Event crews and hire firms take three-phase power from generators and company switches fitted with single-pole cam connectors, but many loads carry a 60 A pin and sleeve plug. They need an adapter: five cam ends on flexible leads feeding one pin and sleeve connector.

It is joined up with the power off, by gloved hands, outdoors. It gets dropped, rained on and left coiled under load. The connector's mouth needs a cover that cannot be lost and swings back by itself. A hire workshop must be able to replace a damaged cam end with hand tools.

The maker is a connector firm with moulding, machining, presswork, wire forming, casting and assembly, and suppliers of rubber, extrusions, forgings, plating, cable and hardware.

Fixed interfaces:
- Plug, IEC 60309-2, 60/63 A, five poles, earth at 9 h: four 8 mm pins and a 10 mm earth pin on a 36.5 mm circle; insert 58.7 mm, collar bore 71.5 mm, entry 67 mm; key 6 x 3 mm; locking ramps 95.5 mm across, lugs on 85.5 mm.
- Cam ends, series 16 (UL 1691), phases male, neutral and earth female: nose 17.3 mm, shroud 38.1 mm outside and 31 mm inside at its mouth; socket 17.5 mm, rubber nose tapering to 28 mm.

| Need | Target |
|---|---|
| Volume | 5,000 a year |
| Rating | 60 A, 120/208 V, 60 Hz |
| Earth contact | first to make, last to break, by 3 mm or more |
| Air gap between poles | 5 mm or more |
| Water | connector IP67 covered or plugged; cam ends rain-tight when mated |
| Force on plug, in or out | 350 N at most |
| Cover | held open with under 20 N, wholly behind the mouth |
| Cam ends | lock within half a turn |
| Free length of each lead | 1.1 m or more |
| Pull on the five leads together | 300 N |
| Connector length, covered | 330 mm at most |
| Mass | 6 kg at most |

**Design reasoning**

Nothing here switches or protects, so I treat the adapter as five separate conductors that must stay cool, apart and dry. The loads are 60 A in a coiled lead, the push and pull of a plug, 300 N on the leads, and hands twisting cam ends and the cover.

**Sixty amps in a coil**

I start with the cable. At 13.3 mm² of copper (6 AWG) a 1.5 m lead has about 2.0 mΩ and loses 7 W at 60 A. At 21 mm² (4 AWG) it has 1.25 mΩ and loses 4.5 W, at 2.9 A/mm². The next size up, 33.6 mm², adds some 0.85 kg of copper over five leads, which with its thicker jacket takes a product of about 5 kg close to the 6 kg limit. I take 4 AWG stage cable, 11 mm over the jacket. All leads are cut to one length, except that the earth core is 4 mm longer inside the handle, so that a pull reaches it last.

**One handle, five leads**

Five separate cable glands would be the obvious way in. A gland for 11 mm cable is about 28 mm across its corners, so five in a ring make an end 75 mm wide, and each still needs a spanner. One grommet with five holes, squeezed by one nut, fits in a 65 mm end. The same nut carries two jaws that grip the bundle.

The length then adds up: 73 mm of socket, 30 mm of terminals, 102 mm for the cores to draw together, 24 mm of gland and 41.5 mm of clamp. That is 270.5 mm, or 291 mm with the cover. A separate clamp body behind the gland would have to come out of the 39 mm that remain.

The housing is flame-retardant PA6, unfilled, because it should give rather than crack when dropped. An aluminium casting would take the knocks too, but puts touchable metal round live parts and would need bonding to earth. The insert stays stiff in glass-filled flame-retardant PA6. It has two pieces: a carrier in front with a guide tube for each pole, and a rear body with a pocket for each terminal. They trap the contacts between them. Three 3 x 16 screws hold the insert in the housing. The push of a plug goes through the rear body's 3 mm plate into three bosses and two ribs.

**Contacts that grip the pin**

The contact sleeves are turned from free-cutting brass and nickel-plated. If the fingers had to spring by themselves, they would have to be bent in, and this brass relaxes when warm. So I bore them 0.15 mm over the pin, slit them crosswise 36 mm deep, and let a curled stainless band press them. I estimate 140 N on each 8 mm pin and 180 N on the earth, 740 N in all. At a friction of 0.35 to 0.37 a plug takes 260 to 275 N. The thinnest brass, under the band of a line sleeve, is about 29 mm², or 2.1 A/mm².

The plug's pins are given, so the earth can lead only by its sleeve: its tip lies 14 mm behind the face, the others 22 mm. The line guides are about 9 mm wide behind their lead-in, too narrow for a finger. Neighbouring terminals are 15 mm thick and 21.45 mm apart, leaving 6.45 mm. Play in the pockets can bring two of them to 5.5 mm. Plastic walls stand between them.

**Drawing the cam faces tight**

A plain bayonet slot would hold the cam ends together, but leave the nose loose in its socket by 0.2 mm. I mill a groove whose floor is eccentric by 0.6 mm. In the last quarter turn the floor rises by that amount under a button in the female socket and wedges the nose. The slope is 0.6/6.85, or 5 degrees, and the groove's flank is slanted by 4 degrees to draw the faces together. Brass on brass holds on both by friction above tan 5° = 0.09, to be tested when greasy. The lock comes at 150 degrees.

Crimped ends would need a crimping tool with the right dies in the hire workshop. Two M10 set screws need only a key. A copper shim keeps the strands together under them, and a copper wire twisted round the jacket has its tails clamped there too.

The grips are TPE, moulded over a glass-filled nylon ring. One nylon screw goes through grip and ring into the contact and carries the twist. A firm 5 N m at 12 mm radius is 417 N, on about 25 mm² at the cored thread: 17 MPa on average, still to be set against moist nylon's strength at a notch. Being plastic, it brings no live metal to the surface. The male shroud stretches 0.15 to 0.2 mm per side over the female nose along 36 mm, which sheds rain. The stepped tail is cut to suit the cable and has a 10 mm bore on the 11 mm jacket.

**A cover that shuts and seals**

A cap on a strap cannot be lost, but does not return. A sprung flap returns, but must also squeeze its gasket. The mouth's lip, with the land round the keyway, is about 426 mm²; at 0.1 MPa for sponge that takes 43 N, 56 mm from the hinge. Lifting the flap at its far rim, 113 mm out, then takes 21 N before the spring has wound up at all.

So I split the jobs. A light torsion spring swings an arm, and a cap turning in that arm locks on the same ramps as a plug. The ramps fall 2.5 mm and end on a level land against a stop. The 5 mm sponge is squeezed 1.7 mm, or 34%. The lugs are free of the ramps after about 43 degrees, and the cap stops at 50.

The spring has 20 turns of 1.5 mm stainless wire on an 8 mm mean diameter, about 1.55 N mm per degree. With 60 degrees of preload and 160 of swing it reaches 340 N mm, or 3 N at the rim.

**Making and joining**

At 5,000 a year the plastic pieces earn moulds, so they get draft and fairly even walls. The housing needs side slides and an unscrewing core for its rear thread. The cap's lugs are undercut inward; I mould them as hollow blocks and mill the room for the ramps, which spares the mould its lifters. Cam contacts are turned, then milled. The shim, contact bands and washer are stamped, and the grommet is pressed in a mould. The metal screws, square nuts, hinge pin and cable are bought.

Assembly starts with grommet, washer and slack nut in the housing. The cables are threaded through these and through their cam grips. Contacts and bands go between rear body and carrier, and one central screw holds the insert together. The ferruled cores are screwed in ahead of the mouth, the insert is drawn back and fixed, and nut, lock screw and jaws are tightened. Cap, spring, arm, pin and stud follow. Last, each cam contact is screwed to its lead, drawn into its grip and held by its nylon screw, and the adapter is tested for continuity, phase order and insulation.

**Check against the brief**

- Volume: the processes suit 5,000 a year.
- Rating: 2.9 A/mm² in the cable; temperature rise in the coil to be tested, with about 20 W lost in all as an estimate.
- Earth lead: met, 7.6 mm with the play taken up, against 3 mm.
- Air gap: met, 5.5 mm with the play taken up, against 5 mm.
- Water: the gasket ends 42 mm from the axis, and a keyway cut that far out would leave the lip unsealed there. So the keyway stops at 39.5 mm, and 42 - 39.5 = 2.5 mm of lip lie under the gasket. With its draft it is still 38.9 mm out where the plug's entry ends, and clears the plug's key at 71.5/2 + 3 = 38.75 mm, but only by 0.17 mm, so moulded pieces must be gauged. IP67, both covered and plugged, and the cam ends' rain-tightness are to be tested.
- Plug force: about 275 N in sliding, to be tested, since it hangs on friction and on the bands' estimated force. Spreading the fingers adds to the push and is still to be worked out; above 350 N the bands must be thinner.
- Cover: 3 N by calculation, leaving 17 of the 20 N for its weight, met; hinged on, it cannot be lost; fully open, it lies some 28 mm behind the mouth, met. Its return in every position is to be tested.
- Cam lock: met by geometry, 150 degrees against 180.
- Free lead: met, about 1.24 m against 1.1 m.
- Pull: the jaws squeeze the bundle by about a sixth; their grip at 300 N is to be tested.
- Length: met, 291 mm against 330 mm.
- Mass: about 5 kg estimated, to be weighed.
- Plug fit: open. At 67 mm deep, draft narrows the collar bore from 71.5 to 70.3 mm and thickens the insert from 58.7 to 59.9 mm; unless the standard's largest plug enters, both need less draft.
- Repair: met, with a hex key, a screwdriver, pliers and a knife.
- Drops and gloved use: to be tested.

Some weak spots stay open. The jaws suit 11 mm cable only. The cap is held shut by gasket friction on a level land, with no latch; if it turns when dropped, it needs a detent. The cam ends keep out rain only when mated. The heights of the ramps and the details of the cam are my estimates, and must be checked against the standards' sheets and bought mating parts before any mould is cut.

design.py (build123d, millimetres) builds the pieces and their assembly, and ends with product, the parts list, where each made piece names the folder of its shop programs. Its other words: bodies: what moves as one, the first standing still; joins: how the copies of a body hold; joints: a tree, each at 0 in the pose drawn; after: joints that move first; holds_by: the pair that keeps a setting, or hand, or load; flexible: thin and springy; stops: copies that meet at the end of a range; springs: their two ends; order: each copy with the way it comes from, and how far; show: about six seconds of the product at work; set: formed after fitting; yearly: how many are made in a year; spec: the ratings, loads, sizes and flows of such a product; turn: leaves its place by turning; harnesses: wires and cables with their ends, holds and runs, cut to length. Part 1 of 2:

FILE: design.py
from functools import cache
from math import cos, radians, sin, sqrt, tan

from build123d import *


DRAFT = tan(radians(0.5))
CABLE_D = 11
SEAL_BORE = 10  # sleeve tails and grommet stretch over the jacket

# Cam ends, of the series 16 pattern (UL 1691); the sizes of the contacts are estimates.
# Z points to the nose from the front edge of the grip, X to the retaining screw.
GRIP = [(22.3, 0), (21.3, -48), (20, -62), (18.4, -73), (19.4, -80)]
RIBS, RIB_DEPTH, FLANK_ANGLE = 120, 0.45, 42
TAIL_STEPS = [(18.3, -83.5), (16.9, -95.5), (15.4, -106.5), (13.8, -116), (12.2, -125.5), (10.8, -133)]
TAIL_END, STEP_TAPER, STEP_GROOVE, TAIL_SEAL = -138, 0.6, 0.7, 8
MALE_TIP, FEMALE_TIP, SHROUD_D, SHROUD_FLOOR = 43, 45, 38.1, 6
BOSS_TOP, RETAIN_Z, RETAIN_SEAT = 25, -8.5, 20.5
RETAIN_HEAD_D = 13.5
RETAIN_D, RETAIN_L, RETAIN_SQUEEZE = 8, 18, 0.8  # the head seals on the sleeve
RING_D, RING_FRONT, RING_BACK = 30, 0, -24
CONTACT_D, CONTACT_BACK, MALE_FACE, FEMALE_FACE = 24, -51, 12, 40  # lengths
NOSE_D, NOSE_L, NOSE_FLAT, NOSE_ROUND, SOCKET_D, SOCKET_L = 17.3, 21, 6.4, 2, 17.5, 23
SLIT_W, NOSE_SLIT = 0.8, 26
BUTTON_IN, BUTTON_D, BUTTON_HEAD_D, BUTTON_PROUD, BUTTON_ROUND, BUTTON_SINK_D, BUTTON_SUNK = 11.5, 4, 6, 2, 0.5, 5.6, 0.4
# The double cam: after CAM_LOCK degrees clockwise its eccentric floor wedges the nose and its slanted flank draws the faces together
CAM_LOCK, CAM_THROW, CAM_SLANT, CAM_W, CAM_START, CAM_END = 150, 0.6, 4, 7, 20, 215
CAM_R, FLAT_Z = SOCKET_D - NOSE_D / 2 - BUTTON_PROUD, MALE_FACE + BUTTON_IN - BUTTON_HEAD_D / 2 - 0.3
CAM_PLANE = Pos(0, 0, MALE_FACE + BUTTON_IN) * Rot(0, 0, -CAM_LOCK) * Rot(CAM_SLANT, 0, 0)  # X points to the locked button
CABLE_BORE_D, CABLE_BORE_L, SET_D, SET_L, SET_Z = 8.8, 34, 10, 10, (-26, -41)
SET_TIP, SET_TAP, SET_DRILL, SET_DRILL_D = 0.8, -0.6, -2.85, 8.5  # from the axis; at SET_TIP the strands are packed to 90%
RETAIN_TAP_L, RETAIN_DRILL_D, RETAIN_DRILL_L = 12, 6.8, 15
SHIM_T, SHIM_L, SHIM_CORNER, SHIM_SEAM = 0.4, 30, 0.8, 0.2
RELIEF_D, RELIEF_BACK, RELIEF_TWIST, RELIEF_PAIR, RELIEF_TAIL = 1.2, 15, 8, 0.65, 31
RELIEF_TAIL_X = -sqrt((CABLE_BORE_D - RELIEF_D) ** 2 / 4 - RELIEF_PAIR**2)
SHIM_BACK = RELIEF_TAIL_X + RELIEF_D / 2
BORE_R = CONTACT_D / 2 + 0.05  # of the sleeves, behind the ring
MOUTH_R = BORE_R + DRAFT * (RING_FRONT - RING_BACK)
SOCKET_BORE = [(SOCKET_D / 2 + 1, FEMALE_FACE), (SOCKET_D / 2, FEMALE_FACE - 1), (SOCKET_D / 2, FEMALE_FACE - SOCKET_L)]

# Connector. Z points out of the mouth, Y to the hinge. The face is an IEC 60309-2 socket, 60/63 A, five poles, earth at 9 h.
POLE_R, PIN_D, EARTH_PIN_D, COLLAR_D, INSERT_D, KEYWAY_W, KEYWAY_R = 18.25, 8, 10, 71.5, 58.7, 8, 39.5
POLES = {"PE": 180, "L1": 108, "L2": 36, "L3": 324, "N": 252}
FACE_Z, WELL_Z, SEAT_Z = 0, -70.5, -73
BARREL_R, STEP_Z, HANDLE_R, REAR_R, REAR_Z = 39.5, -76.5, 35.4, 32.6, -229
RIDGE_W, RIDGE_R = 15, 44
BAYONET_R, LUG_R = 95.5 / 2, 85.5 / 2  # IEC 60309-2, 60/63 A watertight: across the ramps, and between the lugs of a cap or a plug's ring
BAYONET_Z, RAMP_Z, RAMP_START, RAMP_END, RAMP_STOP = -7, -9.5, 23, -2, 3.5  # the ramps' heights are estimates
LUG_W, LUG_T, LUG_WALL, LUG_REACH, TWIST = 16, 5, 2.4, BAYONET_R + 0.5, 50
EAR_IN, EAR_OUT, HINGE_Y, HINGE_Z, HINGE_D = 24.4, 28, 54.5, -42.5, 4
EAR = [(20, -71), (45, -69.5, 3), (63.5, -48.5, 8), (61.5, -32.5, 4), (46.5, -29.5, 6), (20, -29.5)]
FIX_R, FIX_ANGLES, RIB_ANGLES, BOSS_D, TAPPING_D, TAPPING_L = 32.2, (0, 144, 216), (72, 288), 5.7, 3, 16
PILOT_D, FILLED_PILOT_D, PILOT_L = 2.4, 2.55, 15  # in plain and in glass-filled nylon
# The bores clear the pins; each band closes its sleeve's fingers to 0.7 under the pin, and then presses them on it with 140 N in all (earth 180)
SLEEVE_WALL, LINE_TIP, EARTH_TIP, PIN_PLAY, PIN_LEAD_IN, PIN_BORE_Z, SLEEVE_SLIT = 1.5, -22, -14, 0.15, 0.8, -69, 36
BAND_IN, BAND_W, LINE_BAND_T, EARTH_BAND_T, BAND_SUNK, BAND_PLAY, BAND_GAP, BAND_PRELOAD = 3, 12, 0.6, 0.7, 0.3, 0.2, 40, 19
TERMINAL_D, TERMINAL_END, TERMINAL_BORE_D, TERMINAL_BORE_L, TERMINAL_LEAD_IN = 15, -103, 8, 24, 1  # takes a 25 mm2 ferrule
TERMINAL_SCREW_D, TERMINAL_SCREW_L, TERMINAL_SCREW_Z, TERMINAL_TIP = 6, 8, (-86, -97), 0.4  # at TERMINAL_TIP from the axis the ferrule is packed tight
PLATE_D, PLATE_T, FLOAT = 64.2, 3, 0.2
PLATE_Z, SHOULDER_Z = SEAT_Z - PLATE_T, SEAT_Z - 0.4
NUT_THREAD_D, NUT_PITCH, NUT_THREAD_Z, THREAD_END_Z = 58, 2, -218, -216
WASHER_D, WASHER_T, WASHER_BORE, WASHER_Z = 55, 1.5, 37, -215
GROMMET_SEAT_D, GROMMET_T, GROMMET_SQUEEZE, GROMMET_HOLE_R = 55.4, 10, 1.45, 11.8  # 40 Shore A
SHELF_Z = WASHER_Z + WASHER_T + GROMMET_T - GROMMET_SQUEEZE
NUT_R, NUT_Z, POST_X, JAW_X, JAW_Y = 31.5, -236, 6, 20, 35.3
JAW_FRONT, JAW_CORNER, JAW_BACK = -244.5, -263.5, -270.5
SADDLE_R, SADDLE_FLARE, POST_Y = 11.8, 2.5, 15  # the shut jaws squeeze five cables by a sixth, however they lie
BUNDLE_R = SEAL_BORE / 2 / sin(radians(180 / len(POLES)))
CLAMP_Y, CLAMP_Z, CLAMP_SEAT, CLAMP_HOLE_D = 28, -256, 10.5, 5.6
LOCK_R, LOCK_ANGLE, LOCK_SEAT = 30.3, -54, -235.2
LOCK_D, LOCK_L, LOCK_PILOT_D, LOCK_NOTCHES = 2.5, 8, 2.15, 20
CAP_R, CAP_BORE_R, CAP_RIM, CAP_FLOOR, CAP_TOP, CAP_HUB_Z, CAP_PADS, RIM_BEVEL = 58.5, 54, -16.5, 2.5, 5.5, 10.3, 8, 1
GASKET_D, GASKET_BORE, GASKET_T, GASKET_SQUEEZE = 84, 66, 5, 1.7  # closed-cell chloroprene sponge
GASKET_SEAT = GASKET_T - GASKET_SQUEEZE
STUD_D, STUD_BORE, JOURNAL_D, STUD_HEAD_Z, STUD_PLAY = 12, 8.8, 14, 17.5, 0.2
BARB, BARB_W, BARB_Z = 0.7, 4, 7.6
ARM_X, ARM_WALL, ARM_TIP_R, ARM_TAPER = 24, 3, 15.6, 8
ARM_UNDER, ARM_EYE_END, ARM_HEEL, OPEN = 10.5, -65.4, (77, -24.5), 160
ARM_NOTCH = [(46.7, -22.5), (62.5, -20, 3), (59, ARM_UNDER, 3)]
STUD_HEAD_D, HINGE_L = 20, 55
WEB_Y, WEB_Z = 64, -23.9
STOP_T, STOP_L, STOP_R, STOP_ANGLE = 3, 9, 22, 68.4
SPRING_D, SPRING_R, SPRING_PITCH, SPRING_TURNS, SPRING_PRELOAD = 1.5, 4, 1.9, 20, 60
SPRING_IN, SPRING_OUT, SPRING_LEG, SPRING_ARM_LEG = 42, 40, 24, 29
SPRING_X, SPRING_FOOT_Y, SPRING_FOOT_Z = SPRING_TURNS * SPRING_PITCH / 2, 37.5, -57
SPRING_WRAP = 360 * SPRING_TURNS + SPRING_OUT - SPRING_IN


def outline(points):
    """A polygon; a corner with a third number is rounded to that radius."""
    with BuildSketch() as sketch:
        Polygon(*[p[:2] for p in points], align=None)
        for p in points:
            if len(p) > 2:
                fillet(sketch.vertices().sort_by_distance((*p[:2], 0))[0], p[2])
    return sketch.sketch


def turned(profile, arc=360):
    """A profile of (radius, z) revolved about Z, evenly to both sides of X."""
    with BuildPart() as solid:
        with BuildSketch(Plane.XZ.rotated((0, 0, -(arc % 360) / 2))):
            add(outline(profile))
        revolve(axis=Axis.Z, revolution_arc=arc)
    return solid.part


def rod(d, start, end, d_end=None):
    return turned([(0, start), (d / 2, start), ((d_end or d) / 2, end), (0, end)])


def drilled(d, start, end, point=140):
    return turned([(0, start), (d / 2, start), (d / 2, end), (0, end + (1 if end > start else -1) * d / 2 / tan(radians(point / 2)))])


def across(z, y=0):
    """Turns Z into X, at that height."""
    return Pos(0, y, z) * Rot(0, 90, 0)


def polar(r, angle, z=0):
    return Vector(r * cos(radians(angle)), r * sin(radians(angle)), z)


def ribbed(r, flank):
    """A section of the grip, with a smooth flank of that angle on each side."""
    last = round((180 - flank) * RIBS / 360)
    with BuildSketch() as section:
        with BuildLine():
            for turn in (0, 180):
                Polyline(*[polar(r - RIB_DEPTH * (k % 2), turn + 180 * k / RIBS) for k in range(-last, last + 1)])
                if flank:
                    CenterArc((0, 0), r, turn + 90 - flank / 2, flank)
        make_face()
    return section.sketch


def cam_sleeve(nose, mouth):
    ends = [z for _, z in TAIL_STEPS[1:]] + [TAIL_END]
    tail = [p for (r, z), end in zip(TAIL_STEPS, ends) for p in ((r - STEP_GROOVE, z), (r, z - STEP_GROOVE), (r - STEP_TAPER, end))]
    with BuildPart() as sleeve:
        for sections, flank in ((GRIP[:-1], FLANK_ANGLE), (GRIP[-2:], 0)):  # grip and its collar
            for r, z in sections:
                with BuildSketch(Plane.XY.offset(z)):
                    add(ribbed(r, flank))
            loft(ruled=True)
        add(turned([(0, nose[0][1]), *nose, (GRIP[0][0] - 0.5, 0), (0, 0)]))
        add(turned([(0, GRIP[-1][1]), (GRIP[-1][0] - 0.5, GRIP[-1][1]), (TAIL_STEPS[0][0] + 0.3, TAIL_STEPS[0][1]), *tail, (0, TAIL_END)]))
        add(turned([(21.1, -27), (24, -27), (24, -41), (20.8, -41)], 100), mode=Mode.SUBTRACT)  # smooth panels
        add(turned([(21.6, -6), (24, -6), (24, -54), (20.1, -54), (20.7, -48)], 62), rotation=(0, 0, 180), mode=Mode.SUBTRACT)
        for x, half, back in ((12.5, 18, -21), (BOSS_TOP, 9, -17.5)):  # screw boss
            with BuildSketch(Plane.YZ.offset(x)):
                Polygon((-half, back), (half, back), (half, -6), (-half, -6), align=None)
        loft()
        with BuildSketch(Plane.YZ.offset(BOSS_TOP)):  # its arrow
            Polygon((-9, -6), (9, -6), (0, 6.3), align=None)
        extrude(amount=-9, taper=-3)
        add(turned([(0, mouth[0][1]), *mouth, (MOUTH_R, RING_FRONT), (BORE_R, RING_BACK), (BORE_R, CONTACT_BACK), (11.5, -82), (SEAL_BORE / 2, TAIL_END + TAIL_SEAL), (SEAL_BORE / 2, TAIL_END), (0, TAIL_END)]), mode=Mode.SUBTRACT)
        add(make_reinforcing_ring(), mode=Mode.SUBTRACT)
        with Locations(across(RETAIN_Z)):
            add(rod(RETAIN_HEAD_D + 0.5, RETAIN_SEAT + RETAIN_SQUEEZE, BOSS_TOP, RETAIN_HEAD_D + 0.7), mode=Mode.SUBTRACT)
            add(rod(RETAIN_D + 0.2, 0, BOSS_TOP), mode=Mode.SUBTRACT)
    return sleeve.part


@cache
def make_male_sleeve():
    """The shroud stretches over the nose of a female sleeve."""
    return cam_sleeve([(SHROUD_D / 2, MALE_TIP), (SHROUD_D / 2, 3.5)], [(15.6, MALE_TIP), (13.9, SHROUD_FLOOR), (MOUTH_R, SHROUD_FLOOR)])


@cache
def make_female_sleeve():
    return cam_sleeve([(14.1, FEMALE_TIP), (15.8, 9), (19.2, 8), (19.4, 3)], [(MOUTH_R, FEMALE_TIP)])


@cache
def make_reinforcing_ring():
    with BuildPart() as ring:
        add(turned([(MOUTH_R, RING_FRONT), (RING_D / 2, RING_FRONT), (RING_D / 2 - 0.25, RING_BACK), (BORE_R, RING_BACK)]))
        add(across(RETAIN_Z) * rod(RETAIN_D + 0.2, 0, RING_D), mode=Mode.SUBTRACT)
    return ring.part


def make_retaining_screw():
    head, height = RETAIN_HEAD_D / 2, BOSS_TOP - RETAIN_SEAT
    with BuildPart() as screw:
        add(turned([(0, height), (head - 1, height), (head, height - 0.8), (head, 0), (RETAIN_D / 2, 0), (RETAIN_D / 2, 0.8 - RETAIN_L), (RETAIN_D / 2 - 0.8, -RETAIN_L), (0, -RETAIN_L)]))
        with BuildSketch(Plane.XY.offset(height)):
            Rectangle(7, 1.6)
        extrude(amount=-2.5, taper=2, mode=Mode.SUBTRACT)
        add(rod(3.2, -RETAIN_L, -2, 2.9), mode=Mode.SUBTRACT)  # cored from the tip
    return screw.part


def cam_contact(front):
    r = CONTACT_D / 2
    with BuildPart() as contact:
        add(turned([(0, CONTACT_BACK), (r - 0.5, CONTACT_BACK), (r, CONTACT_BACK + 0.5), *front, (0, front[-1][1])]))
        add(drilled(CABLE_BORE_D, CONTACT_BACK, CONTACT_BACK + CABLE_BORE_L), mode=Mode.SUBTRACT)
        with Locations(*[across(z) for z in SET_Z]):
            add(rod(SET_D, SET_TAP, r), mode=Mode.SUBTRACT)
            add(drilled(SET_DRILL_D, r, SET_DRILL), mode=Mode.SUBTRACT)
        with Locations(across(RETAIN_Z)):
            add(rod(RETAIN_D, r - RETAIN_TAP_L, r), mode=Mode.SUBTRACT)
            add(drilled(RETAIN_DRILL_D, r, r - RETAIN_DRILL_L), mode=Mode.SUBTRACT)
    return contact.part


def cam_floor():
    """The way of the button, in the cam's plane: in from the flat, round the eccentric and out."""
    with BuildLine():
        arc = CenterArc((0, -CAM_THROW), CAM_R, CAM_LOCK - CAM_START, CAM_START - CAM_END)
        way_in = Line(arc @ 0 - (arc % 0) * NOSE_D, arc @ 0)
        way_out = Line(arc @ 1, arc @ 1 + (arc % 1) * NOSE_D)
    return way_in, arc, way_out


def make_male_contact():
    r, tip = CONTACT_D / 2, MALE_FACE + NOSE_L
    way_in, arc, way_out = cam_floor()
    with BuildPart() as contact:
        add(cam_contact([(r, MALE_FACE - 0.5), (r - 0.5, MALE_FACE), (NOSE_D / 2, MALE_FACE), (NOSE_D / 2, tip, NOSE_ROUND)]))
        with Locations((NOSE_FLAT, 0, FLAT_Z)):
            Box(r, CONTACT_D, NOSE_L, align=(Align.MIN, Align.CENTER, Align.MIN), mode=Mode.SUBTRACT)
        with BuildSketch(Plane(CAM_PLANE).offset(BUTTON_HEAD_D / 2)):
            Circle(r)
            with BuildLine():
                add([way_in, arc, way_out])
                Line(way_out @ 1, way_in @ 0)
            make_face(mode=Mode.SUBTRACT)
        extrude(amount=-CAM_W, mode=Mode.SUBTRACT)
        with Locations((0, 0, tip)):
            Box(SLIT_W, CONTACT_D + 2, 2 * NOSE_SLIT, mode=Mode.SUBTRACT)
    return contact.part


def make_female_contact():
    r = CONTACT_D / 2
    with BuildPart() as contact:
        add(cam_contact([(r, FEMALE_FACE - 0.5), (r - 0.5, FEMALE_FACE)]))
        add(drilled(SOCKET_D - 1, FEMALE_FACE, FEMALE_FACE - SOCKET_L - 1), mode=Mode.SUBTRACT)
        add(turned([(0, FEMALE_FACE), *SOCKET_BORE, (0, FEMALE_FACE - SOCKET_L)]), mode=Mode.SUBTRACT)
        with Locations(Pos(r, 0, 0) * across(FEMALE_FACE - BUTTON_IN)):
            CounterSinkHole(BUTTON_D / 2, BUTTON_SINK_D / 2 + BUTTON_SUNK, depth=r, counter_sink_angle=90)
    return contact.part


def make_cam_button():
    """As staked on a mandrel: the head is bedded on the bore, and the tail fills the countersink. Z is measured from the socket's axis."""
    tip, top, r, sink = SOCKET_D / 2 - BUTTON_PROUD, CONTACT_D / 2 - BUTTON_SUNK, BUTTON_D / 2, BUTTON_SINK_D / 2
    with BuildPart() as button:
        add(turned([(0, tip), (BUTTON_HEAD_D / 2, tip, BUTTON_ROUND), (BUTTON_HEAD_D / 2, top), (0, top)]))
        add(across(0) * rod(SOCKET_D, -SOCKET_L, SOCKET_L), mode=Mode.INTERSECT)
        add(turned([(0, tip + 1), (r, tip + 1), (r, top - sink + r), (sink, top), (0, top)]))
    return button.part


def curled(bore, thickness, width, gap):
    with BuildPart() as band:
        add(turned([(bore / 2, 0), (bore / 2 + thickness, 0), (bore / 2 + thickness, width), (bore / 2, width)], 360 - gap))
    return band.part


def make_shim():
    # Wrapped round the strands; the set screws squeeze it against both sides of the bore and the relief wire's tails. Made as squeezed
    with BuildPart() as shim:
        with BuildSketch() as section:
            Circle(CABLE_BORE_D / 2)
            with Locations((SHIM_BACK, 0)):
                Rectangle(SET_TIP - SHIM_BACK, SET_D, align=(Align.MIN, Align.CENTER), mode=Mode.INTERSECT)
            fillet(section.vertices(), SHIM_CORNER)
            offset(amount=-SHIM_T, mode=Mode.SUBTRACT)
            Rectangle(CABLE_BORE_D, SHIM_SEAM, align=(Align.MAX, Align.CENTER), mode=Mode.SUBTRACT)
        extrude(amount=SHIM_L)
    return shim.part


def wire(path, d):
    with BuildPart() as bent:
        with BuildSketch(Plane(path @ 0, z_dir=path % 0)):
            Circle(d / 2)
        sweep(path=path)
    return bent.part


def make_relief_wire():
    """As twisted tight: the loop bites into the jacket, and both tails lie under the shim. Z is measured from the contact's rear face."""
    with BuildLine() as path:
        loop = CenterArc((0, 0, -RELIEF_BACK), (SEAL_BORE + RELIEF_D) / 2, -150, 300)
        for side, end in ((-1, 0), (1, 1)):
            helix = Helix(RELIEF_TWIST, RELIEF_TWIST, RELIEF_PAIR, mode=Mode.PRIVATE)
            twist = Pos(-(CABLE_D + RELIEF_D) / 2 - RELIEF_PAIR, 0, 2.5 - RELIEF_BACK) * Rot(0, 0, 90 * side) * helix
            tail = Line((RELIEF_TAIL_X, side * RELIEF_PAIR, 0), (RELIEF_TAIL_X, side * RELIEF_PAIR, RELIEF_TAIL))
            add(twist)
            Spline(loop @ end, twist @ 0, tangents=((loop % end) * side, twist % 0))
            Spline(twist @ 1, tail @ 0, tangents=(twist % 1, tail % 0))
    return wire(path.wire(), RELIEF_D)


def bayonet():
    """A flange with two gaps for the lugs, two ramps that end on a level land, and their stops."""
    with BuildPart() as flange:
        add(turned([(38, BAYONET_Z - 0.3), (BAYONET_R, BAYONET_Z), (BAYONET_R, BAYONET_Z + 2.5), (38, BAYONET_Z + 2.9)]))
        for turn in (0, 180):
            with BuildSketch(Plane.YZ.rotated((0, 0, turn))):
                add(outline([(RAMP_START, BAYONET_Z + 1), (RAMP_START, BAYONET_Z), (RAMP_END, RAMP_Z), (-LUG_W / 2, RAMP_Z), (-LUG_W / 2, RAMP_Z - RAMP_STOP),
                             (-LUG_W / 2 - 3, RAMP_Z - RAMP_STOP), (-LUG_W / 2 - 3, BAYONET_Z + 1)]))
            extrude(amount=BAYONET_R, dir=polar(1, turn))
            with BuildSketch(Plane.YZ.rotated((0, 0, turn))):  # the ramp's back follows its face
                add(outline([(RAMP_START, BAYONET_Z + 3), (-LUG_W / 2 - 6, BAYONET_Z + 3), (-LUG_W / 2, RAMP_Z + 3.5)]))
            extrude(amount=BAYONET_R, dir=polar(1, turn), mode=Mode.SUBTRACT)
            with Locations(Rot(0, 0, turn) * Pos(16, RAMP_START)):
                Box(40, 40, 40, align=(Align.MIN, Align.MIN, Align.CENTER), mode=Mode.SUBTRACT)
        Cylinder(BAYONET_R, 40, mode=Mode.INTERSECT)
    return flange.part


@cache
def make_housing():
    seat_r, thread_r = COLLAR_D / 2 + DRAFT * SHOULDER_Z, NUT_THREAD_D / 2
    with BuildPart() as housing:
        add(turned([(0, 0), (BARREL_R, 0), (BARREL_R, -15), (43.5, -15.3), (43.5, -18, 1), (BARREL_R, -18.3, 1), (BARREL_R, STEP_Z, 3), (HANDLE_R, STEP_Z, 0.8), (HANDLE_R, -122, 400),
                    (28.3, -196.5, 12), (REAR_R + 0.2, -208, 12), (REAR_R - 0.4, REAR_Z + 3), (REAR_R, REAR_Z + 3), (REAR_R, REAR_Z, 0.8), (0, REAR_Z)]))
        add(bayonet())
        with BuildPart() as ridge:  # over the keyway
            with Locations((0, -RIDGE_R, 0)):
                Box(RIDGE_W, 10, 2.5 - SEAT_Z, align=(Align.CENTER, Align.MIN, Align.MAX))
            fillet(ridge.faces().sort_by(Axis.Y)[0].edges().sort_by(Axis.Z)[:3], 2.5)
        chamfer(housing.faces().sort_by(Axis.Z)[-1].edges(), 1.5)  # a narrow lip for the gasket
        with BuildPart() as ears:
            with BuildSketch(Plane.YZ.offset(EAR_OUT)):
                add(outline(EAR))
            extrude(amount=EAR_IN - EAR_OUT - 1, dir=(1, 0, 0), taper=-1)
            fillet(ears.faces().sort_by(Axis.X)[-1].edges(), 1)
            split(bisect_by=Plane((EAR_IN, HINGE_Y, 0), z_dir=(1, -DRAFT, 0)))
            mirror(about=Plane.YZ)
        add(across(HINGE_Z, HINGE_Y) * rod(HINGE_D - 0.08, -EAR_OUT, EAR_OUT), mode=Mode.SUBTRACT)
        with BuildSketch(Plane.XZ.offset(-SPRING_FOOT_Y)):  # two ribs seat the spring's leg
            with Locations((SPRING_X, SPRING_FOOT_Z)):
                with GridLocations(SPRING_D + 2.2, 0, 2, 1):
                    Rectangle(1.6, 8)
        extrude(amount=6, taper=-1)
        with BuildSketch(Plane.XY.offset(REAR_Z)):  # notches for the lock screw's point
            with PolarLocations(LOCK_R - 1, LOCK_NOTCHES, LOCK_ANGLE):
                SlotCenterToCenter(2, LOCK_D + 0.3)
        extrude(amount=2.4, mode=Mode.SUBTRACT)
        with PolarLocations(0, 2):  # rating panels
            add(turned([(REAR_R - 0.6, REAR_Z + 3), (34, REAR_Z + 3), (34, -211), (REAR_R - 0.2, -211)], 80), mode=Mode.SUBTRACT)
        with BuildPart(mode=Mode.SUBTRACT):  # the room inside
            add(turned([(0, 0), (COLLAR_D / 2 + 0.5, 0), (COLLAR_D / 2, -0.8), (seat_r, SHOULDER_Z), (32.5, SHOULDER_Z), (31.9, -122), (25, -196), (24.8, SHELF_Z + 3), (20.1, SHELF_Z + 3), (20, SHELF_Z),
                        (GROMMET_SEAT_D / 2, SHELF_Z), (GROMMET_SEAT_D / 2, THREAD_END_Z), (thread_r, THREAD_END_Z), (thread_r, REAR_Z), (0, REAR_Z)]))
            with BuildSketch():
                with Locations((0, -KEYWAY_R)):
                    Rectangle(KEYWAY_W + 1, 12, align=(Align.CENTER, Align.MIN))
            extrude(amount=SHOULDER_Z, taper=0.5)
            with Locations(*[polar(FIX_R, a) for a in FIX_ANGLES]):  # the rear body rests on three bosses and two ribs
                add(rod(BOSS_D, PLATE_Z, PLATE_Z - 100, BOSS_D + 200 * DRAFT), mode=Mode.SUBTRACT)
                add(rod(TAPPING_D + 0.4, SHOULDER_Z, PLATE_Z))
                add(rod(PILOT_D + 0.1, PLATE_Z, PLATE_Z - PILOT_L, PILOT_D - 0.15))
            with BuildSketch(Plane.XY.offset(PLATE_Z)):
                for angle in RIB_ANGLES:
                    with PolarLocations(FIX_R, 1, angle):
                        Rectangle(BOSS_D, 1.4)
            extrude(amount=-100, taper=-0.5, mode=Mode.SUBTRACT)
    return housing.part


@cache
def make_contact_carrier():
    wall, flute, r, lean = 2, 6.6, INSERT_D / 2, DRAFT * (FACE_Z - SEAT_Z)
    with BuildPart() as carrier:
        add(turned([(0, FACE_Z), (r, FACE_Z, 1.5), (r + lean, WELL_Z), (34.9, WELL_Z), (34.9, SEAT_Z), (0, SEAT_Z)]))
        with Locations((0, 2 - KEYWAY_R, SEAT_Z)):  # key
            Box(KEYWAY_W - 0.7, 7, WELL_Z - SEAT_Z, align=(Align.CENTER, Align.MIN, Align.MIN))
        with BuildPart(mode=Mode.SUBTRACT):  # a cell for each pole
            add(rod(2 * (r - wall), FACE_Z - wall, SEAT_Z, 2 * (r - wall + lean)))
            with BuildSketch(Plane.XY.offset(FACE_Z)):
                with PolarLocations(r / 2, len(POLES)):
                    Rectangle(r, 2.8)
            extrude(amount=SEAT_Z - FACE_Z, taper=0.5, mode=Mode.SUBTRACT)
            add(rod(10, FACE_Z, SEAT_Z, 10 - 2 * lean), mode=Mode.SUBTRACT)
            with Locations(*[polar(FIX_R, a) for a in FIX_ANGLES]):
                add(rod(flute + 2 * (wall + lean), FACE_Z, SEAT_Z, flute + 2 * wall), mode=Mode.SUBTRACT)
        with Locations(*[polar(FIX_R, a) for a in FIX_ANGLES]):  # flutes that lead the fixing screws to their holes
            add(rod(flute + 2 * lean, FACE_Z, WELL_Z, flute), mode=Mode.SUBTRACT)
            add(rod(TAPPING_D + 0.4, WELL_Z, SEAT_Z), mode=Mode.SUBTRACT)
        add(rod(7, FACE_Z, SEAT_Z + PILOT_L + 2.5, 5.9), mode=Mode.SUBTRACT)  # room for a plug's pilot pin
        add(rod(FILLED_PILOT_D + 0.1, SEAT_Z, SEAT_Z + PILOT_L, FILLED_PILOT_D - 0.15), mode=Mode.SUBTRACT)
        for pole, angle in POLES.items():  # guides that lead the pins in and seat the sleeves' tips
            pin, tip = (EARTH_PIN_D, EARTH_TIP) if pole == "PE" else (PIN_D, LINE_TIP)
            seat = pin + 2 * SLEEVE_WALL + 0.7
            with Locations(polar(POLE_R, angle)):
                add(rod(seat + 2.4, FACE_Z - 1, tip - 3, seat + 2.4 + 2 * DRAFT * (tip - 3 - FACE_Z)))
                add(turned([(0, FACE_Z), (pin / 2 + 1.5, FACE_Z), (pin / 2 + 0.55, FACE_Z - 1), (pin / 2 + 0.4, tip + FLOAT), (seat / 2, tip + FLOAT),
                            (seat / 2 + 0.05, tip - 1.5), (seat / 2 + 0.6, tip - 3), (0, tip - 3)]), mode=Mode.SUBTRACT)
    return carrier.part


def terminal_pocket():
    floor, r, hole = TERMINAL_END - FLOAT, TERMINAL_D / 2, CABLE_D / 2 + 0.4
    return Rot(0, 0, 180) * turned([(0, SEAT_Z + 2.5), (r + 0.5, SEAT_Z + 2.5), (r + 0.2, floor), (hole, floor), (hole, floor - 2), (0, floor - 2)])


@cache
def make_rear_body():
    floor, r = TERMINAL_END - FLOAT, TERMINAL_D / 2
    with BuildPart() as body:
        add(rod(PLATE_D, SEAT_Z, PLATE_Z))  # clamped between the carrier and the housing's bosses
        with PolarLocations(POLE_R, len(POLES), POLES["PE"]):  # a pocket for each terminal, with a collar that enters its cell
            add(turned([(0, SEAT_Z + 2.5), (r + 1.8, SEAT_Z + 2.5), (r + 2, SEAT_Z), (r + 2.4, SEAT_Z), (r + 2.1, floor - 2), (0, floor - 2)]))
            add(terminal_pocket(), mode=Mode.SUBTRACT)
        with BuildSketch(Plane.XY.offset(TERMINAL_SCREW_Z[0] + 4)):  # windows that key the terminal screws
            with PolarLocations(POLE_R + r, len(POLES), POLES["PE"]):
                Rectangle(8, TERMINAL_SCREW_D + 0.5)
        extrude(amount=-25, taper=-0.6, mode=Mode.SUBTRACT)
        with BuildSketch(Plane.XY.offset(PLATE_Z)):  # for the screws; it fits all five ways round
            Circle(TAPPING_D / 2 + 0.2)
            with PolarLocations(FIX_R + 2, len(POLES)):
                SlotCenterToCenter(4, TAPPING_D + 0.4)
        extrude(amount=PLATE_T, mode=Mode.SUBTRACT)
    return body.part


def sleeve_profile(pin, tip):
    r, t = pin / 2 + SLEEVE_WALL, TERMINAL_D / 2
    return [(r - 0.3, tip), (r, tip - 0.3), (r, SEAT_Z + 2), (t, SEAT_Z + 2 - (t - r)), (t, TERMINAL_END + 0.3), (t - 0.3, TERMINAL_END)]


def contact_sleeve(pin, tip):
    """Drawn with a pin's room open, as machined."""
    r, groove = pin / 2 + SLEEVE_WALL, tip - BAND_IN
    with BuildPart() as sleeve:
        add(turned([(0, tip), *sleeve_profile(pin, tip), (0, TERMINAL_END)]))
        add(turned([(r - BAND_SUNK, groove + BAND_PLAY), (r, groove + BAND_PLAY), (r, groove - BAND_W - BAND_PLAY), (r - BAND_SUNK, groove - BAND_W - BAND_PLAY)]), mode=Mode.SUBTRACT)
        add(drilled(pin + PIN_PLAY, tip, PIN_BORE_Z), mode=Mode.SUBTRACT)
        add(rod(pin + 2 * PIN_LEAD_IN, tip, tip - PIN_LEAD_IN, pin), mode=Mode.SUBTRACT)
        add(rod(TERMINAL_BORE_D + 2 * TERMINAL_LEAD_IN, TERMINAL_END, TERMINAL_END + TERMINAL_LEAD_IN, TERMINAL_BORE_D), mode=Mode.SUBTRACT)
        add(drilled(TERMINAL_BORE_D, TERMINAL_END, TERMINAL_END + TERMINAL_BORE_L), mode=Mode.SUBTRACT)
        with Locations(*[across(z) for z in TERMINAL_SCREW_Z]):
            add(rod(TERMINAL_SCREW_D, 0, TERMINAL_D), mode=Mode.SUBTRACT)
        with Locations((0, 0, tip)):
            Box(SLIT_W, TERMINAL_D, 2 * SLEEVE_SLIT, mode=Mode.SUBTRACT)
            Box(TERMINAL_D, SLIT_W, 2 * SLEEVE_SLIT, mode=Mode.SUBTRACT)
    return sleeve.part


def make_line_sleeve():
    return contact_sleeve(PIN_D, LINE_TIP)


def make_earth_sleeve():
    return contact_sleeve(EARTH_PIN_D, EARTH_TIP)


def band_bore(pin):
    return pin + 2 * (SLEEVE_WALL - BAND_SUNK)


def make_line_spring():
    return curled(band_bore(PIN_D), LINE_BAND_T, BAND_W, BAND_GAP)


def make_earth_spring():
    return curled(band_bore(EARTH_PIN_D), EARTH_BAND_T, BAND_W, BAND_GAP)


def make_grommet():
    r = (GROMMET_SEAT_D + 0.1) / 2
    with BuildPart() as grommet:
        add(turned([(0, 0), (r, 0), (r, GROMMET_T - 4), (r - 2.4, GROMMET_T), (0, GROMMET_T)]))
        with PolarLocations(GROMMET_HOLE_R, len(POLES), POLES["PE"]):
            Hole(SEAL_BORE / 2)
    return grommet.part


def flat_ring(d, bore, thickness):
    with BuildPart() as ring:
        with BuildSketch():
            Circle(d / 2)
            Circle(bore / 2, mode=Mode.SUBTRACT)
        extrude(amount=thickness)
    return ring.part


def make_washer():
    return flat_ring(WASHER_D, WASHER_BORE, WASHER_T)


@cache
def make_clamp_nut():
    r, throat = NUT_THREAD_D / 2, JAW_X - 3.2
    with BuildPart() as nut:
        add(turned([(0, WASHER_Z), (r - 1.6, WASHER_Z), (r - 1.6, NUT_THREAD_Z + 0.6), (r, NUT_THREAD_Z - 1), (r, REAR_Z), (NUT_R, REAR_Z - 0.2), (NUT_R, NUT_Z + 1, 0.8), (throat, NUT_Z), (0, NUT_Z)]))
        with BuildSketch(Plane.YZ):  # posts between the jaws
            add(outline([(POST_Y, NUT_Z + 2), (POST_Y, JAW_BACK, SADDLE_FLARE), (JAW_Y, JAW_CORNER), (JAW_Y, REAR_Z - 3), (29, REAR_Z - 3)]))
            mirror(about=Plane.YZ)
        extrude(amount=POST_X, both=True, taper=1)
        with BuildPart(mode=Mode.SUBTRACT):  # cored to a web
            with BuildSketch(Plane.YZ.offset(POST_X)):
                add(outline([(POST_Y + 3, NUT_Z), (POST_Y + 3, JAW_BACK + 3.5), (30.5, JAW_CORNER + 0.5), (30.5, CLAMP_Z - 5), (23, CLAMP_Z - 5), (23, CLAMP_Z + 5), (JAW_Y - 2.5, CLAMP_Z + 5), (JAW_Y - 2.5, NUT_Z)]))
                mirror(about=Plane.YZ)
            extrude(amount=1.3 - POST_X, dir=(1, 0, 0), taper=1)
            mirror(about=Plane.YZ)
        with BuildPart():  # guides for the jaws' dovetails
            with BuildSketch(Plane.YZ.offset(throat + 0.4)):
                add(outline([(8.3, NUT_Z + 2), (5.3, JAW_FRONT + 0.3), (11.5, JAW_FRONT + 0.3), (14.5, NUT_Z + 2)]))
                mirror(about=Plane.YZ)
            extrude(amount=NUT_R - throat, dir=(1, 0, 0), taper=0.7)
            add(rod(2 * NUT_R - 1.8, REAR_Z, JAW_BACK), mode=Mode.INTERSECT)
            mirror(about=Plane.YZ)
        add(turned([(0, WASHER_Z), (r - 3.3, WASHER_Z), (r - 3.5, NUT_Z + 3), (throat + 0.1, NUT_Z + 3), (throat, NUT_Z), (0, NUT_Z)]), mode=Mode.SUBTRACT)
        with Locations(*[across(CLAMP_Z, y) for y in (CLAMP_Y, -CLAMP_Y)]):
            Hole(CLAMP_HOLE_D / 2)
        with BuildSketch(Plane.XY.offset(LOCK_SEAT)):  # boss for the lock screw
            with Locations(polar(LOCK_R, LOCK_ANGLE) - (2, 0)):
                SlotCenterToCenter(4, 2 * LOCK_D + 0.2)
            Circle(r - 3, mode=Mode.SUBTRACT)
        extrude(amount=REAR_Z - 0.2 - LOCK_SEAT)
        with Locations(polar(LOCK_R, LOCK_ANGLE)):
            add(rod(LOCK_PILOT_D + 0.1, NUT_Z, REAR_Z, LOCK_PILOT_D - 0.05), mode=Mode.SUBTRACT)
    return nut.part


def saddle():
    """The cables' room between the jaws, with a bell mouth."""
    mouth = SADDLE_R + SADDLE_FLARE + 0.5
    return turned([(0, JAW_FRONT), (SADDLE_R + 1, JAW_FRONT), (SADDLE_R, JAW_FRONT - 1), (SADDLE_R, JAW_BACK + 0.2, SADDLE_FLARE), (mouth, JAW_BACK), (0, JAW_BACK)])


@cache
def make_clamp_jaw():
    with BuildPart() as jaw:
        with BuildSketch(Plane.YZ.offset(POST_X)):
            add(outline([(-JAW_Y, JAW_FRONT, 2), (-JAW_Y, JAW_CORNER, 2), (-18, JAW_BACK, 20), (18, JAW_BACK, 20), (JAW_Y, JAW_CORNER, 2), (JAW_Y, JAW_FRONT, 2)]))
        extrude(amount=JAW_X - POST_X, dir=(1, 0, 0), taper=1)
        fillet(jaw.faces().sort_by(Axis.X)[-1].edges(), 1)
        with BuildSketch(Plane.YZ.offset(JAW_X - 3)):  # dovetail
            add(outline([(-4.3, JAW_FRONT - 2), (4.3, JAW_FRONT - 2), (7.2, NUT_Z - 0.4), (-7.2, NUT_Z - 0.4)]))
        extrude(amount=3)
        add(saddle(), mode=Mode.SUBTRACT)
        with BuildSketch(Plane.YZ.offset(POST_X)):  # pockets between the gripping ribs
            with Locations((0, JAW_FRONT - 5.2), (0, JAW_FRONT - 13)):
                RectangleRounded(41, 5, 1)
            with Locations((0, JAW_FRONT - 3.6)):
                RectangleRounded(2 * JAW_Y - 6, 2.4, 0.8)
            add(outline([(-27, JAW_CORNER + 0.8), (-27, JAW_CORNER - 0.9), (-18, JAW_BACK + 2.8), (18, JAW_BACK + 2.8), (27, JAW_CORNER - 0.9), (27, JAW_CORNER + 0.8)]))
        extrude(amount=JAW_X - POST_X - 3.2, taper=1, mode=Mode.SUBTRACT)
        with BuildSketch(Plane.YZ.offset(CLAMP_SEAT)):  # a square nut at one end, the other screw's head at the other
            with Locations((CLAMP_Y, CLAMP_Z)):
                Rectangle(8.5, 8.5)
            with Locations((-CLAMP_Y, CLAMP_Z)):
                Circle(5)
        extrude(amount=JAW_X, taper=-1, mode=Mode.SUBTRACT)
        with Locations(*[across(CLAMP_Z, y) for y in (CLAMP_Y, -CLAMP_Y)]):
            add(rod(CLAMP_HOLE_D, 0, JAW_X), mode=Mode.SUBTRACT)
    return jaw.part


def spring_path():
    """Along Z from the housing's leg to the arm's."""
    with BuildLine() as path:
        Line((SPRING_R, -SPRING_LEG), (SPRING_R, 0))
        coil = Helix(SPRING_PITCH, SPRING_PITCH * SPRING_WRAP / 360, SPRING_R)
        Line(coil @ 1, coil @ 1 + polar(SPRING_ARM_LEG, 90 + SPRING_WRAP))
    return path.wire()


def make_cap_spring():
    return wire(spring_path(), SPRING_D)


def arm_solid(side_view, inset):
    """A side view, cut to the plan of the arm: round at the stud, parallel over the hinge."""
    r, x = ARM_TIP_R - inset, ARM_X - inset
    bend = (x - r / cos(radians(ARM_TAPER))) / tan(radians(ARM_TAPER))
    with BuildPart() as solid:
        with BuildSketch(Plane.XY.offset(HINGE_Z - 10)) as plan:
            with BuildLine():
                flank = Polyline(polar(r, -ARM_TAPER), (x, bend), (x, 90), (-x, 90), (-x, bend), polar(r, 180 + ARM_TAPER))
                ThreePointArc(flank @ 1, (0, -r), flank @ 0)
            make_face()
            fillet(plan.vertices().group_by(Axis.Y)[-2], 60 - inset)
        extrude(amount=80, taper=0.5)
        with BuildSketch(Plane.YZ):
            add(outline(side_view))
        extrude(amount=2 * ARM_X, both=True, mode=Mode.INTERSECT)
    return solid.part


@cache
def make_cap_arm():
    with BuildPart() as arm:
        add(arm_solid([(-20, ARM_UNDER), (-20, 17.5), (52, 21, 30), (70.5, 17, 4), ARM_HEEL, (47, ARM_EYE_END, HINGE_Y - 47), *ARM_NOTCH], 0))
        back = arm.faces().filter_by(lambda f: f.normal_at().Z > 0.1 and (f.center().Z > ARM_UNDER or f.center().Y > 70))
        fillet(back.edges() - back.edges().filter_by(Axis.X), 2.5)
        add(arm_solid([(-20, -70), (-20, 14.5), (52, 18, 27), (68, 14.5, 1.5), (81, -70)], ARM_WALL), mode=Mode.SUBTRACT)
        with BuildSketch(Plane.XY.offset(WEB_Z)):  # web for the spring's leg
            with Locations((0, WEB_Y - 0.8)):
                Rectangle(2 * ARM_X - 4, 1.6)
        extrude(amount=16.5 - WEB_Z, taper=-0.5)
        add(rod(JOURNAL_D + 4.6, ARM_UNDER, 16, JOURNAL_D + 5))
        add(rod(STUD_HEAD_D + 1.8, STUD_HEAD_Z - 2.4, STUD_HEAD_Z))
        add(rod(STUD_HEAD_D + 1.2, STUD_HEAD_Z, 22, STUD_HEAD_D + 1.5), mode=Mode.SUBTRACT)
        add(rod(JOURNAL_D + 0.3, ARM_UNDER, STUD_HEAD_Z, JOURNAL_D + 0.45), mode=Mode.SUBTRACT)
        add(across(HINGE_Z, HINGE_Y) * rod(HINGE_D + 0.3, -EAR_OUT, EAR_OUT), mode=Mode.SUBTRACT)
        with BuildSketch(Plane((0, 61.5, 18.95), x_dir=(1, 0, 0), z_dir=(0, 4, 18.5))):  # label panel
            Rectangle(28, 9)
        extrude(amount=0.3, both=True, mode=Mode.SUBTRACT)
    return arm.part


def cap_moulding():
    """The cap as it leaves the mould: its two lugs are hollow blocks that reach down to the floor."""
    hub, lean = JOURNAL_D / 2 + 1.6, DRAFT * (CAP_FLOOR - RAMP_Z)
    with BuildPart() as cap:
        add(turned([(0, CAP_HUB_Z), (hub, CAP_HUB_Z), (hub + 0.2, CAP_TOP), (CAP_R - 1.8, CAP_TOP, 2.5), (CAP_R - 1.3, CAP_RIM + 4), (CAP_R - 0.1, CAP_RIM + 4),
                    (CAP_R, CAP_RIM + RIM_BEVEL), (CAP_R - RIM_BEVEL, CAP_RIM), (0, CAP_RIM)]))
        with PolarLocations(0, CAP_PADS, 25.5):  # grip pads
            add(turned([(CAP_BORE_R + 1, CAP_RIM + 3), (CAP_R - 0.2, CAP_RIM + 3), (CAP_R - 0.4, 2.2, 0.6), (CAP_BORE_R + 1, 2.2)], 14))
        with BuildPart(mode=Mode.SUBTRACT):
            add(turned([(0, CAP_RIM), (CAP_BORE_R + 1, CAP_RIM), (CAP_BORE_R, CAP_FLOOR, 1), (0, CAP_FLOOR)]))
            add(Pos(0, 0, CAP_FLOOR) * flat_ring(GASKET_D + 0.4, GASKET_BORE - 0.4, GASKET_SEAT - CAP_FLOOR))  # the gasket's groove
            with BuildSketch(Plane.XY.offset(CAP_FLOOR)):  # lugs
                with PolarLocations(LUG_R - lean, 2):
                    Rectangle(CAP_R - LUG_R + LUG_WALL, LUG_W + 2 * lean, align=(Align.MIN, Align.CENTER))
                with PolarLocations(LUG_R + LUG_WALL, 2):
                    Rectangle(CAP_R - LUG_R - LUG_WALL, LUG_W - 2 * LUG_WALL, align=(Align.MIN, Align.CENTER), mode=Mode.SUBTRACT)
            extrude(amount=RAMP_Z - LUG_T - CAP_FLOOR, taper=0.5, mode=Mode.SUBTRACT)
        add(rod(2 * LUG_R, RAMP_Z, RAMP_Z - LUG_T, 2 * LUG_R + 2.6), mode=Mode.SUBTRACT)  # the lugs' lead-in over the mouth
        add(rod(STUD_D + 0.1, CAP_TOP, CAP_HUB_Z, STUD_D + 0.2), mode=Mode.SUBTRACT)
        with Locations((0, 0, CAP_TOP)):  # windows for the stud's barbs
            Box(2 * hub + 2, BARB_W + 0.6, BARB_Z + 0.1 - CAP_TOP, align=(Align.CENTER, Align.CENTER, Align.MIN), mode=Mode.SUBTRACT)
        for angle in (32, 45):  # pointers on the rim
            with BuildSketch(Plane.YZ.offset(CAP_BORE_R + 1.1)):
                Polygon((-5, CAP_RIM), (1.5, CAP_RIM - 2.3), (4, CAP_RIM - 2), (5, CAP_RIM), align=None)
            add(extrude(amount=2.1, mode=Mode.PRIVATE), rotation=(0, 0, angle))
        with BuildSketch(Plane.XY.offset(CAP_TOP)):  # meets the arm when the lugs are free
            with PolarLocations(STOP_R, 1, STOP_ANGLE):
                RectangleRounded(STOP_T, STOP_L, 1.2)
        extrude(amount=ARM_UNDER + 2 - CAP_TOP, taper=0.6)
    return cap.part


@cache
def make_cap():
    # One piece with its lugs; the room for the ramps is milled under them, where a mould with lifters would form it
    with BuildPart() as cap:
        add(cap_moulding())
        add(rod(2 * LUG_REACH, RAMP_Z, CAP_FLOOR), mode=Mode.SUBTRACT)
    return cap.part


def make_cap_stud():
    """Turns in the arm and stands on the cap's hub, in which its two barbed legs snap."""
    r, tip, head = STUD_D / 2, CAP_TOP + STUD_PLAY, STUD_HEAD_Z + STUD_PLAY
    with BuildPart() as stud:
        add(turned([(0, tip), (r - 0.4, tip), (r, tip + 0.4), (r, CAP_HUB_Z), (JOURNAL_D / 2, CAP_HUB_Z), (JOURNAL_D / 2, head), (0, head)]))
        Box(STUD_HEAD_D, BARB_W + 2.4, 2 * head, mode=Mode.SUBTRACT)
        with BuildPart():  # legs
            add(turned([(0, tip), (r - 0.3, tip), (r + BARB, BARB_Z - 0.3), (r + BARB, BARB_Z), (r, BARB_Z), (r, head), (0, head)]))
            Box(STUD_HEAD_D, BARB_W, 2 * head, mode=Mode.INTERSECT)
        add(rod(STUD_BORE, tip, head, STUD_BORE - 0.3), mode=Mode.SUBTRACT)
        add(turned([(0, head), (STUD_HEAD_D / 2, head), (STUD_HEAD_D / 2 - 0.1, head + 2, 0.8), (0, head + 2)]))
    return stud.part


def make_cap_gasket():
    return flat_ring(GASKET_D, GASKET_BORE, GASKET_T)


def pan_screw(d, length, head_d, head_h, point):
    with BuildPart() as screw:
        add(turned([(0, head_h), (0.32 * head_d, head_h), (head_d / 2, head_h / 2, 1), (head_d / 2, 0), (d / 2, 0), (d / 2, point[1] - length), (point[0] / 2, -length), (0, -length)]))
        with BuildSketch(Plane.XY.offset(head_h)):
            Rectangle(0.5 * head_d, 0.22 * d)
            Rectangle(0.22 * d, 0.5 * head_d)
        extrude(amount=-0.55 * head_h, mode=Mode.SUBTRACT)
    return screw.part


def set_screw(d, length):
    with BuildPart() as screw:
        add(turned([(0, 0), (d / 2, 0), (d / 2, 0.6 - length), (d / 2 - 0.6, -length), (0, -length)]))
        with BuildSketch():
            RegularPolygon(d / 4, 6, major_radius=False)
        extrude(amount=-0.39 * length, mode=Mode.SUBTRACT)
    return screw.part


def make_set_screw():
    return set_screw(SET_D, SET_L)


def make_terminal_screw():
    return set_screw(TERMINAL_SCREW_D, TERMINAL_SCREW_L)


def make_clamp_screw():
    return pan_screw(5, 30, 9.5, 3.7, (3.8, 0.6))


def make_assembly_screw():
    return pan_screw(TAPPING_D, TAPPING_L, 5.7, 2.5, (0.6, 2.4))


def make_lock_screw():
    return pan_screw(LOCK_D, LOCK_L, 4.8, 2.1, (0.5, 2))


def make_square_nut():
    with BuildPart() as nut:
        Box(8, 8, 4, align=(Align.CENTER, Align.CENTER, Align.MIN))
        Hole(2.5)
    return nut.part


def make_hinge_pin():
    # The last 3 mm are knurled to 4.2 across and bite into one ear, clear of the arm's eye; drawn smooth
    return turned([(0, 0), (1.6, 0), (HINGE_D / 2, 0.4), (HINGE_D / 2, HINGE_L - 0.4), (1.6, HINGE_L), (0, HINGE_L)])


def lay(at, heading, pitch, roll):
    return Pos(*at) * Rot(0, 0, heading) * Rot(90 - pitch, 0, 0) * Rot(0, 0, 90 + roll)

CONNECTOR = lay((-112.8, -296.2, 59.9), 25, 5.6, -30)
CAMS = {"L1": lay((85.5, -202.4, 24.9), 9.6, -8, 19), "L2": lay((124.9, -154, 24.9), 17.6, -8, -24), "L3": lay((35.7, -226.7, 24.5), -0.9, -7.5, -35),
        "N": lay((164.8, -119.1, 22.3), 26.3, -1, 19), "PE": lay((220, -127.6, 22.3), 29.9, 0, -115)}
MALES, FEMALES, LINES = ("L1", "L2", "L3"), ("N", "PE"), ("L1", "L2", "L3", "N")
SOCKETS = {pole: CONNECTOR * Rot(0, 0, POLES[pole]) * Pos(POLE_R, 0, 0) for pole in CAMS}
SPRING = CONNECTOR * Pos(SPRING_X, HINGE_Y, HINGE_Z) * Rot(0, -90, 0) * Rot(0, 0, SPRING_IN - 90)
ROUTES = {  # where each cable is led between the clamp and its cam end
    "L1": [(-261, -24, 34), (-285, 56, 43), (-265, 126, 45), (-218, 170, 20), (-162, 198, 6), (-89, 180, 7), (-34, 137, 6), (12, 76, 6), (28, 17, 6), (14, -36, 10),
           (-22, -66, 9), (-77, -73, 6), (-136, -53, 6), (-182, -5, 6), (-191, 56, 9), (-153, 104, 16), (-92, 110, 21), (-33, 90, 35), (24, 44, 51), (57, -25, 50)],
    "L2": [(-242, -23, 43), (-245, 64, 44), (-230, 135, 42), (-177, 178, 39), (-118, 195, 34), (-50, 169, 26), (3, 122, 15), (44, 55, 7), (48, -8, 6), (22, -62, 6),
           (-22, -92, 6), (-86, -94, 6), (-146, -64, 9), (-182, -13, 18), (-186, 39, 26), (-156, 86, 36), (-103, 112, 46), (-41, 110, 52), (16, 74, 52), (68, 14, 48)],
    "L3": [(-235, -14, 33), (-254, 74, 28), (-253, 152, 28), (-207, 202, 28), (-150, 221, 24), (-89, 193, 19), (-29, 140, 16), (26, 80, 19), (56, 26, 17), (64, -36, 11),
           (42, -90, 7), (-9, -122, 6), (-69, -126, 8), (-132, -99, 16), (-173, -48, 32), (-176, -1, 46), (-145, 34, 55), (-86, 42, 57), (-22, 8, 53), (31, -52, 47)],
    "N": [(-238, -16, 20), (-264, 74, 8), (-273, 151, 8), (-237, 200, 10), (-180, 223, 9), (-110, 203, 6), (-41, 160, 6), (14, 98, 6), (38, 40, 6), (33, -22, 6),
           (-2, -68, 6), (-57, -86, 8), (-116, -73, 14), (-163, -31, 20), (-178, 25, 29), (-159, 67, 38), (-111, 98, 41), (-48, 109, 37), (18, 86, 32), (83, 38, 26)],
    "PE": [(-249, -24, 23), (-267, 66, 20), (-260, 144, 16), (-212, 186, 16), (-155, 201, 17), (-85, 170, 18), (-26, 116, 19), (18, 52, 18), (30, -10, 18), (10, -60, 17),
           (-32, -85, 18), (-86, -78, 21), (-140, -39, 22), (-164, 15, 24), (-154, 71, 27), (-111, 111, 31), (-51, 127, 32), (13, 121, 30), (78, 84, 26), (131, 27, 23)],
}

if __name__ == "__main__":
    male, female, line_sleeve, line_spring = make_male_sleeve(), make_female_sleeve(), make_line_sleeve(), make_line_spring()
    assembly = Compound(children=[
        CONNECTOR * make_housing(),  # Housing-1
        CONNECTOR * make_contact_carrier(),  # Contact carrier-1
        CONNECTOR * make_rear_body(),  # Rear body-1
        *[SOCKETS[p] * line_sleeve for p in LINES],  # Line sleeve
        SOCKETS["PE"] * make_earth_sleeve(),  # Earth sleeve-1
        *[SOCKETS[p] * Pos(0, 0, LINE_TIP - BAND_IN - BAND_W) * Rot(0, 0, 45) * line_spring for p in LINES],  # Line sleeve spring
        SOCKETS["PE"] * Pos(0, 0, EARTH_TIP - BAND_IN - BAND_W) * Rot(0, 0, 45) * make_earth_spring(),  # Earth sleeve spring-1
        *[at * Pos(TERMINAL_TIP + TERMINAL_SCREW_L, 0, 0) * across(z) * make_terminal_screw() for at in SOCKETS.values() for z in TERMINAL_SCREW_Z],  # Terminal screw
        *[CONNECTOR * Pos(polar(FIX_R, a, WELL_Z)) * make_assembly_screw() for a in FIX_ANGLES],  # Assembly screw
        CONNECTOR * Pos(0, 0, PLATE_Z) * Rot(180, 0, 0) * make_assembly_screw(),  # Assembly screw-4
        CONNECTOR * Pos(0, 0, SHELF_Z - GROMMET_T) * make_grommet(),  # Grommet-1
        CONNECTOR * Pos(0, 0, WASHER_Z) * make_washer(),  # Gland washer-1
        CONNECTOR * make_clamp_nut(),  # Clamp nut-1
        CONNECTOR * Pos(polar(LOCK_R, LOCK_ANGLE, LOCK_SEAT)) * Rot(180, 0, 0) * make_lock_screw(),  # Lock screw-1
        *[CONNECTOR * Rot(0, 0, a) * make_clamp_jaw() for a in (0, 180)],  # Clamp jaw
        *[CONNECTOR * Rot(0, 0, a) * Pos(CLAMP_SEAT, 0, 0) * across(CLAMP_Z, -CLAMP_Y) * make_clamp_screw() for a in (0, 180)],  # Clamp screw
        *[CONNECTOR * Rot(0, 0, a) * Pos(CLAMP_SEAT, 0, 0) * across(CLAMP_Z, CLAMP_Y) * make_square_nut() for a in (180, 0)],  # Square nut
        CONNECTOR * make_cap_arm(),  # Cap arm-1
        CONNECTOR * Pos(-HINGE_L / 2, 0, 0) * across(HINGE_Z, HINGE_Y) * make_hinge_pin(),  # Hinge pin-1
        SPRING * make_cap_spring(),  # Cap spring-1
        CONNECTOR * make_cap(),  # Cap-1
        CONNECTOR * make_cap_stud(),  # Cap stud-1
        CONNECTOR * Pos(0, 0, -GASKET_SQUEEZE) * make_cap_gasket(),  # Cap gasket-1
        CAMS["L1"] * male,  # Black sleeve-1
        CAMS["L2"] * male,  # Red sleeve-1
        CAMS["L3"] * male,  # Blue sleeve-1
        CAMS["N"] * female,  # White sleeve-1
        CAMS["PE"] * female,  # Green sleeve-1
        *[at * make_reinforcing_ring() for at in CAMS.values()],  # Reinforcing ring
        *[CAMS[p] * make_male_contact() for p in MALES],  # Male contact
        *[CAMS[p] * make_female_contact() for p in FEMALES],  # Female contact
        *[CAMS[p] * across(FEMALE_FACE - BUTTON_IN) * make_cam_button() for p in FEMALES],  # Cam button
        *[at * Pos(SET_TIP + SET_L, 0, 0) * across(z) * make_set_screw() for at in CAMS.values() for z in SET_Z],  # Set screw
        *[at * Pos(0, 0, CONTACT_BACK + 2) * make_shim() for at in CAMS.values()],  # Shim
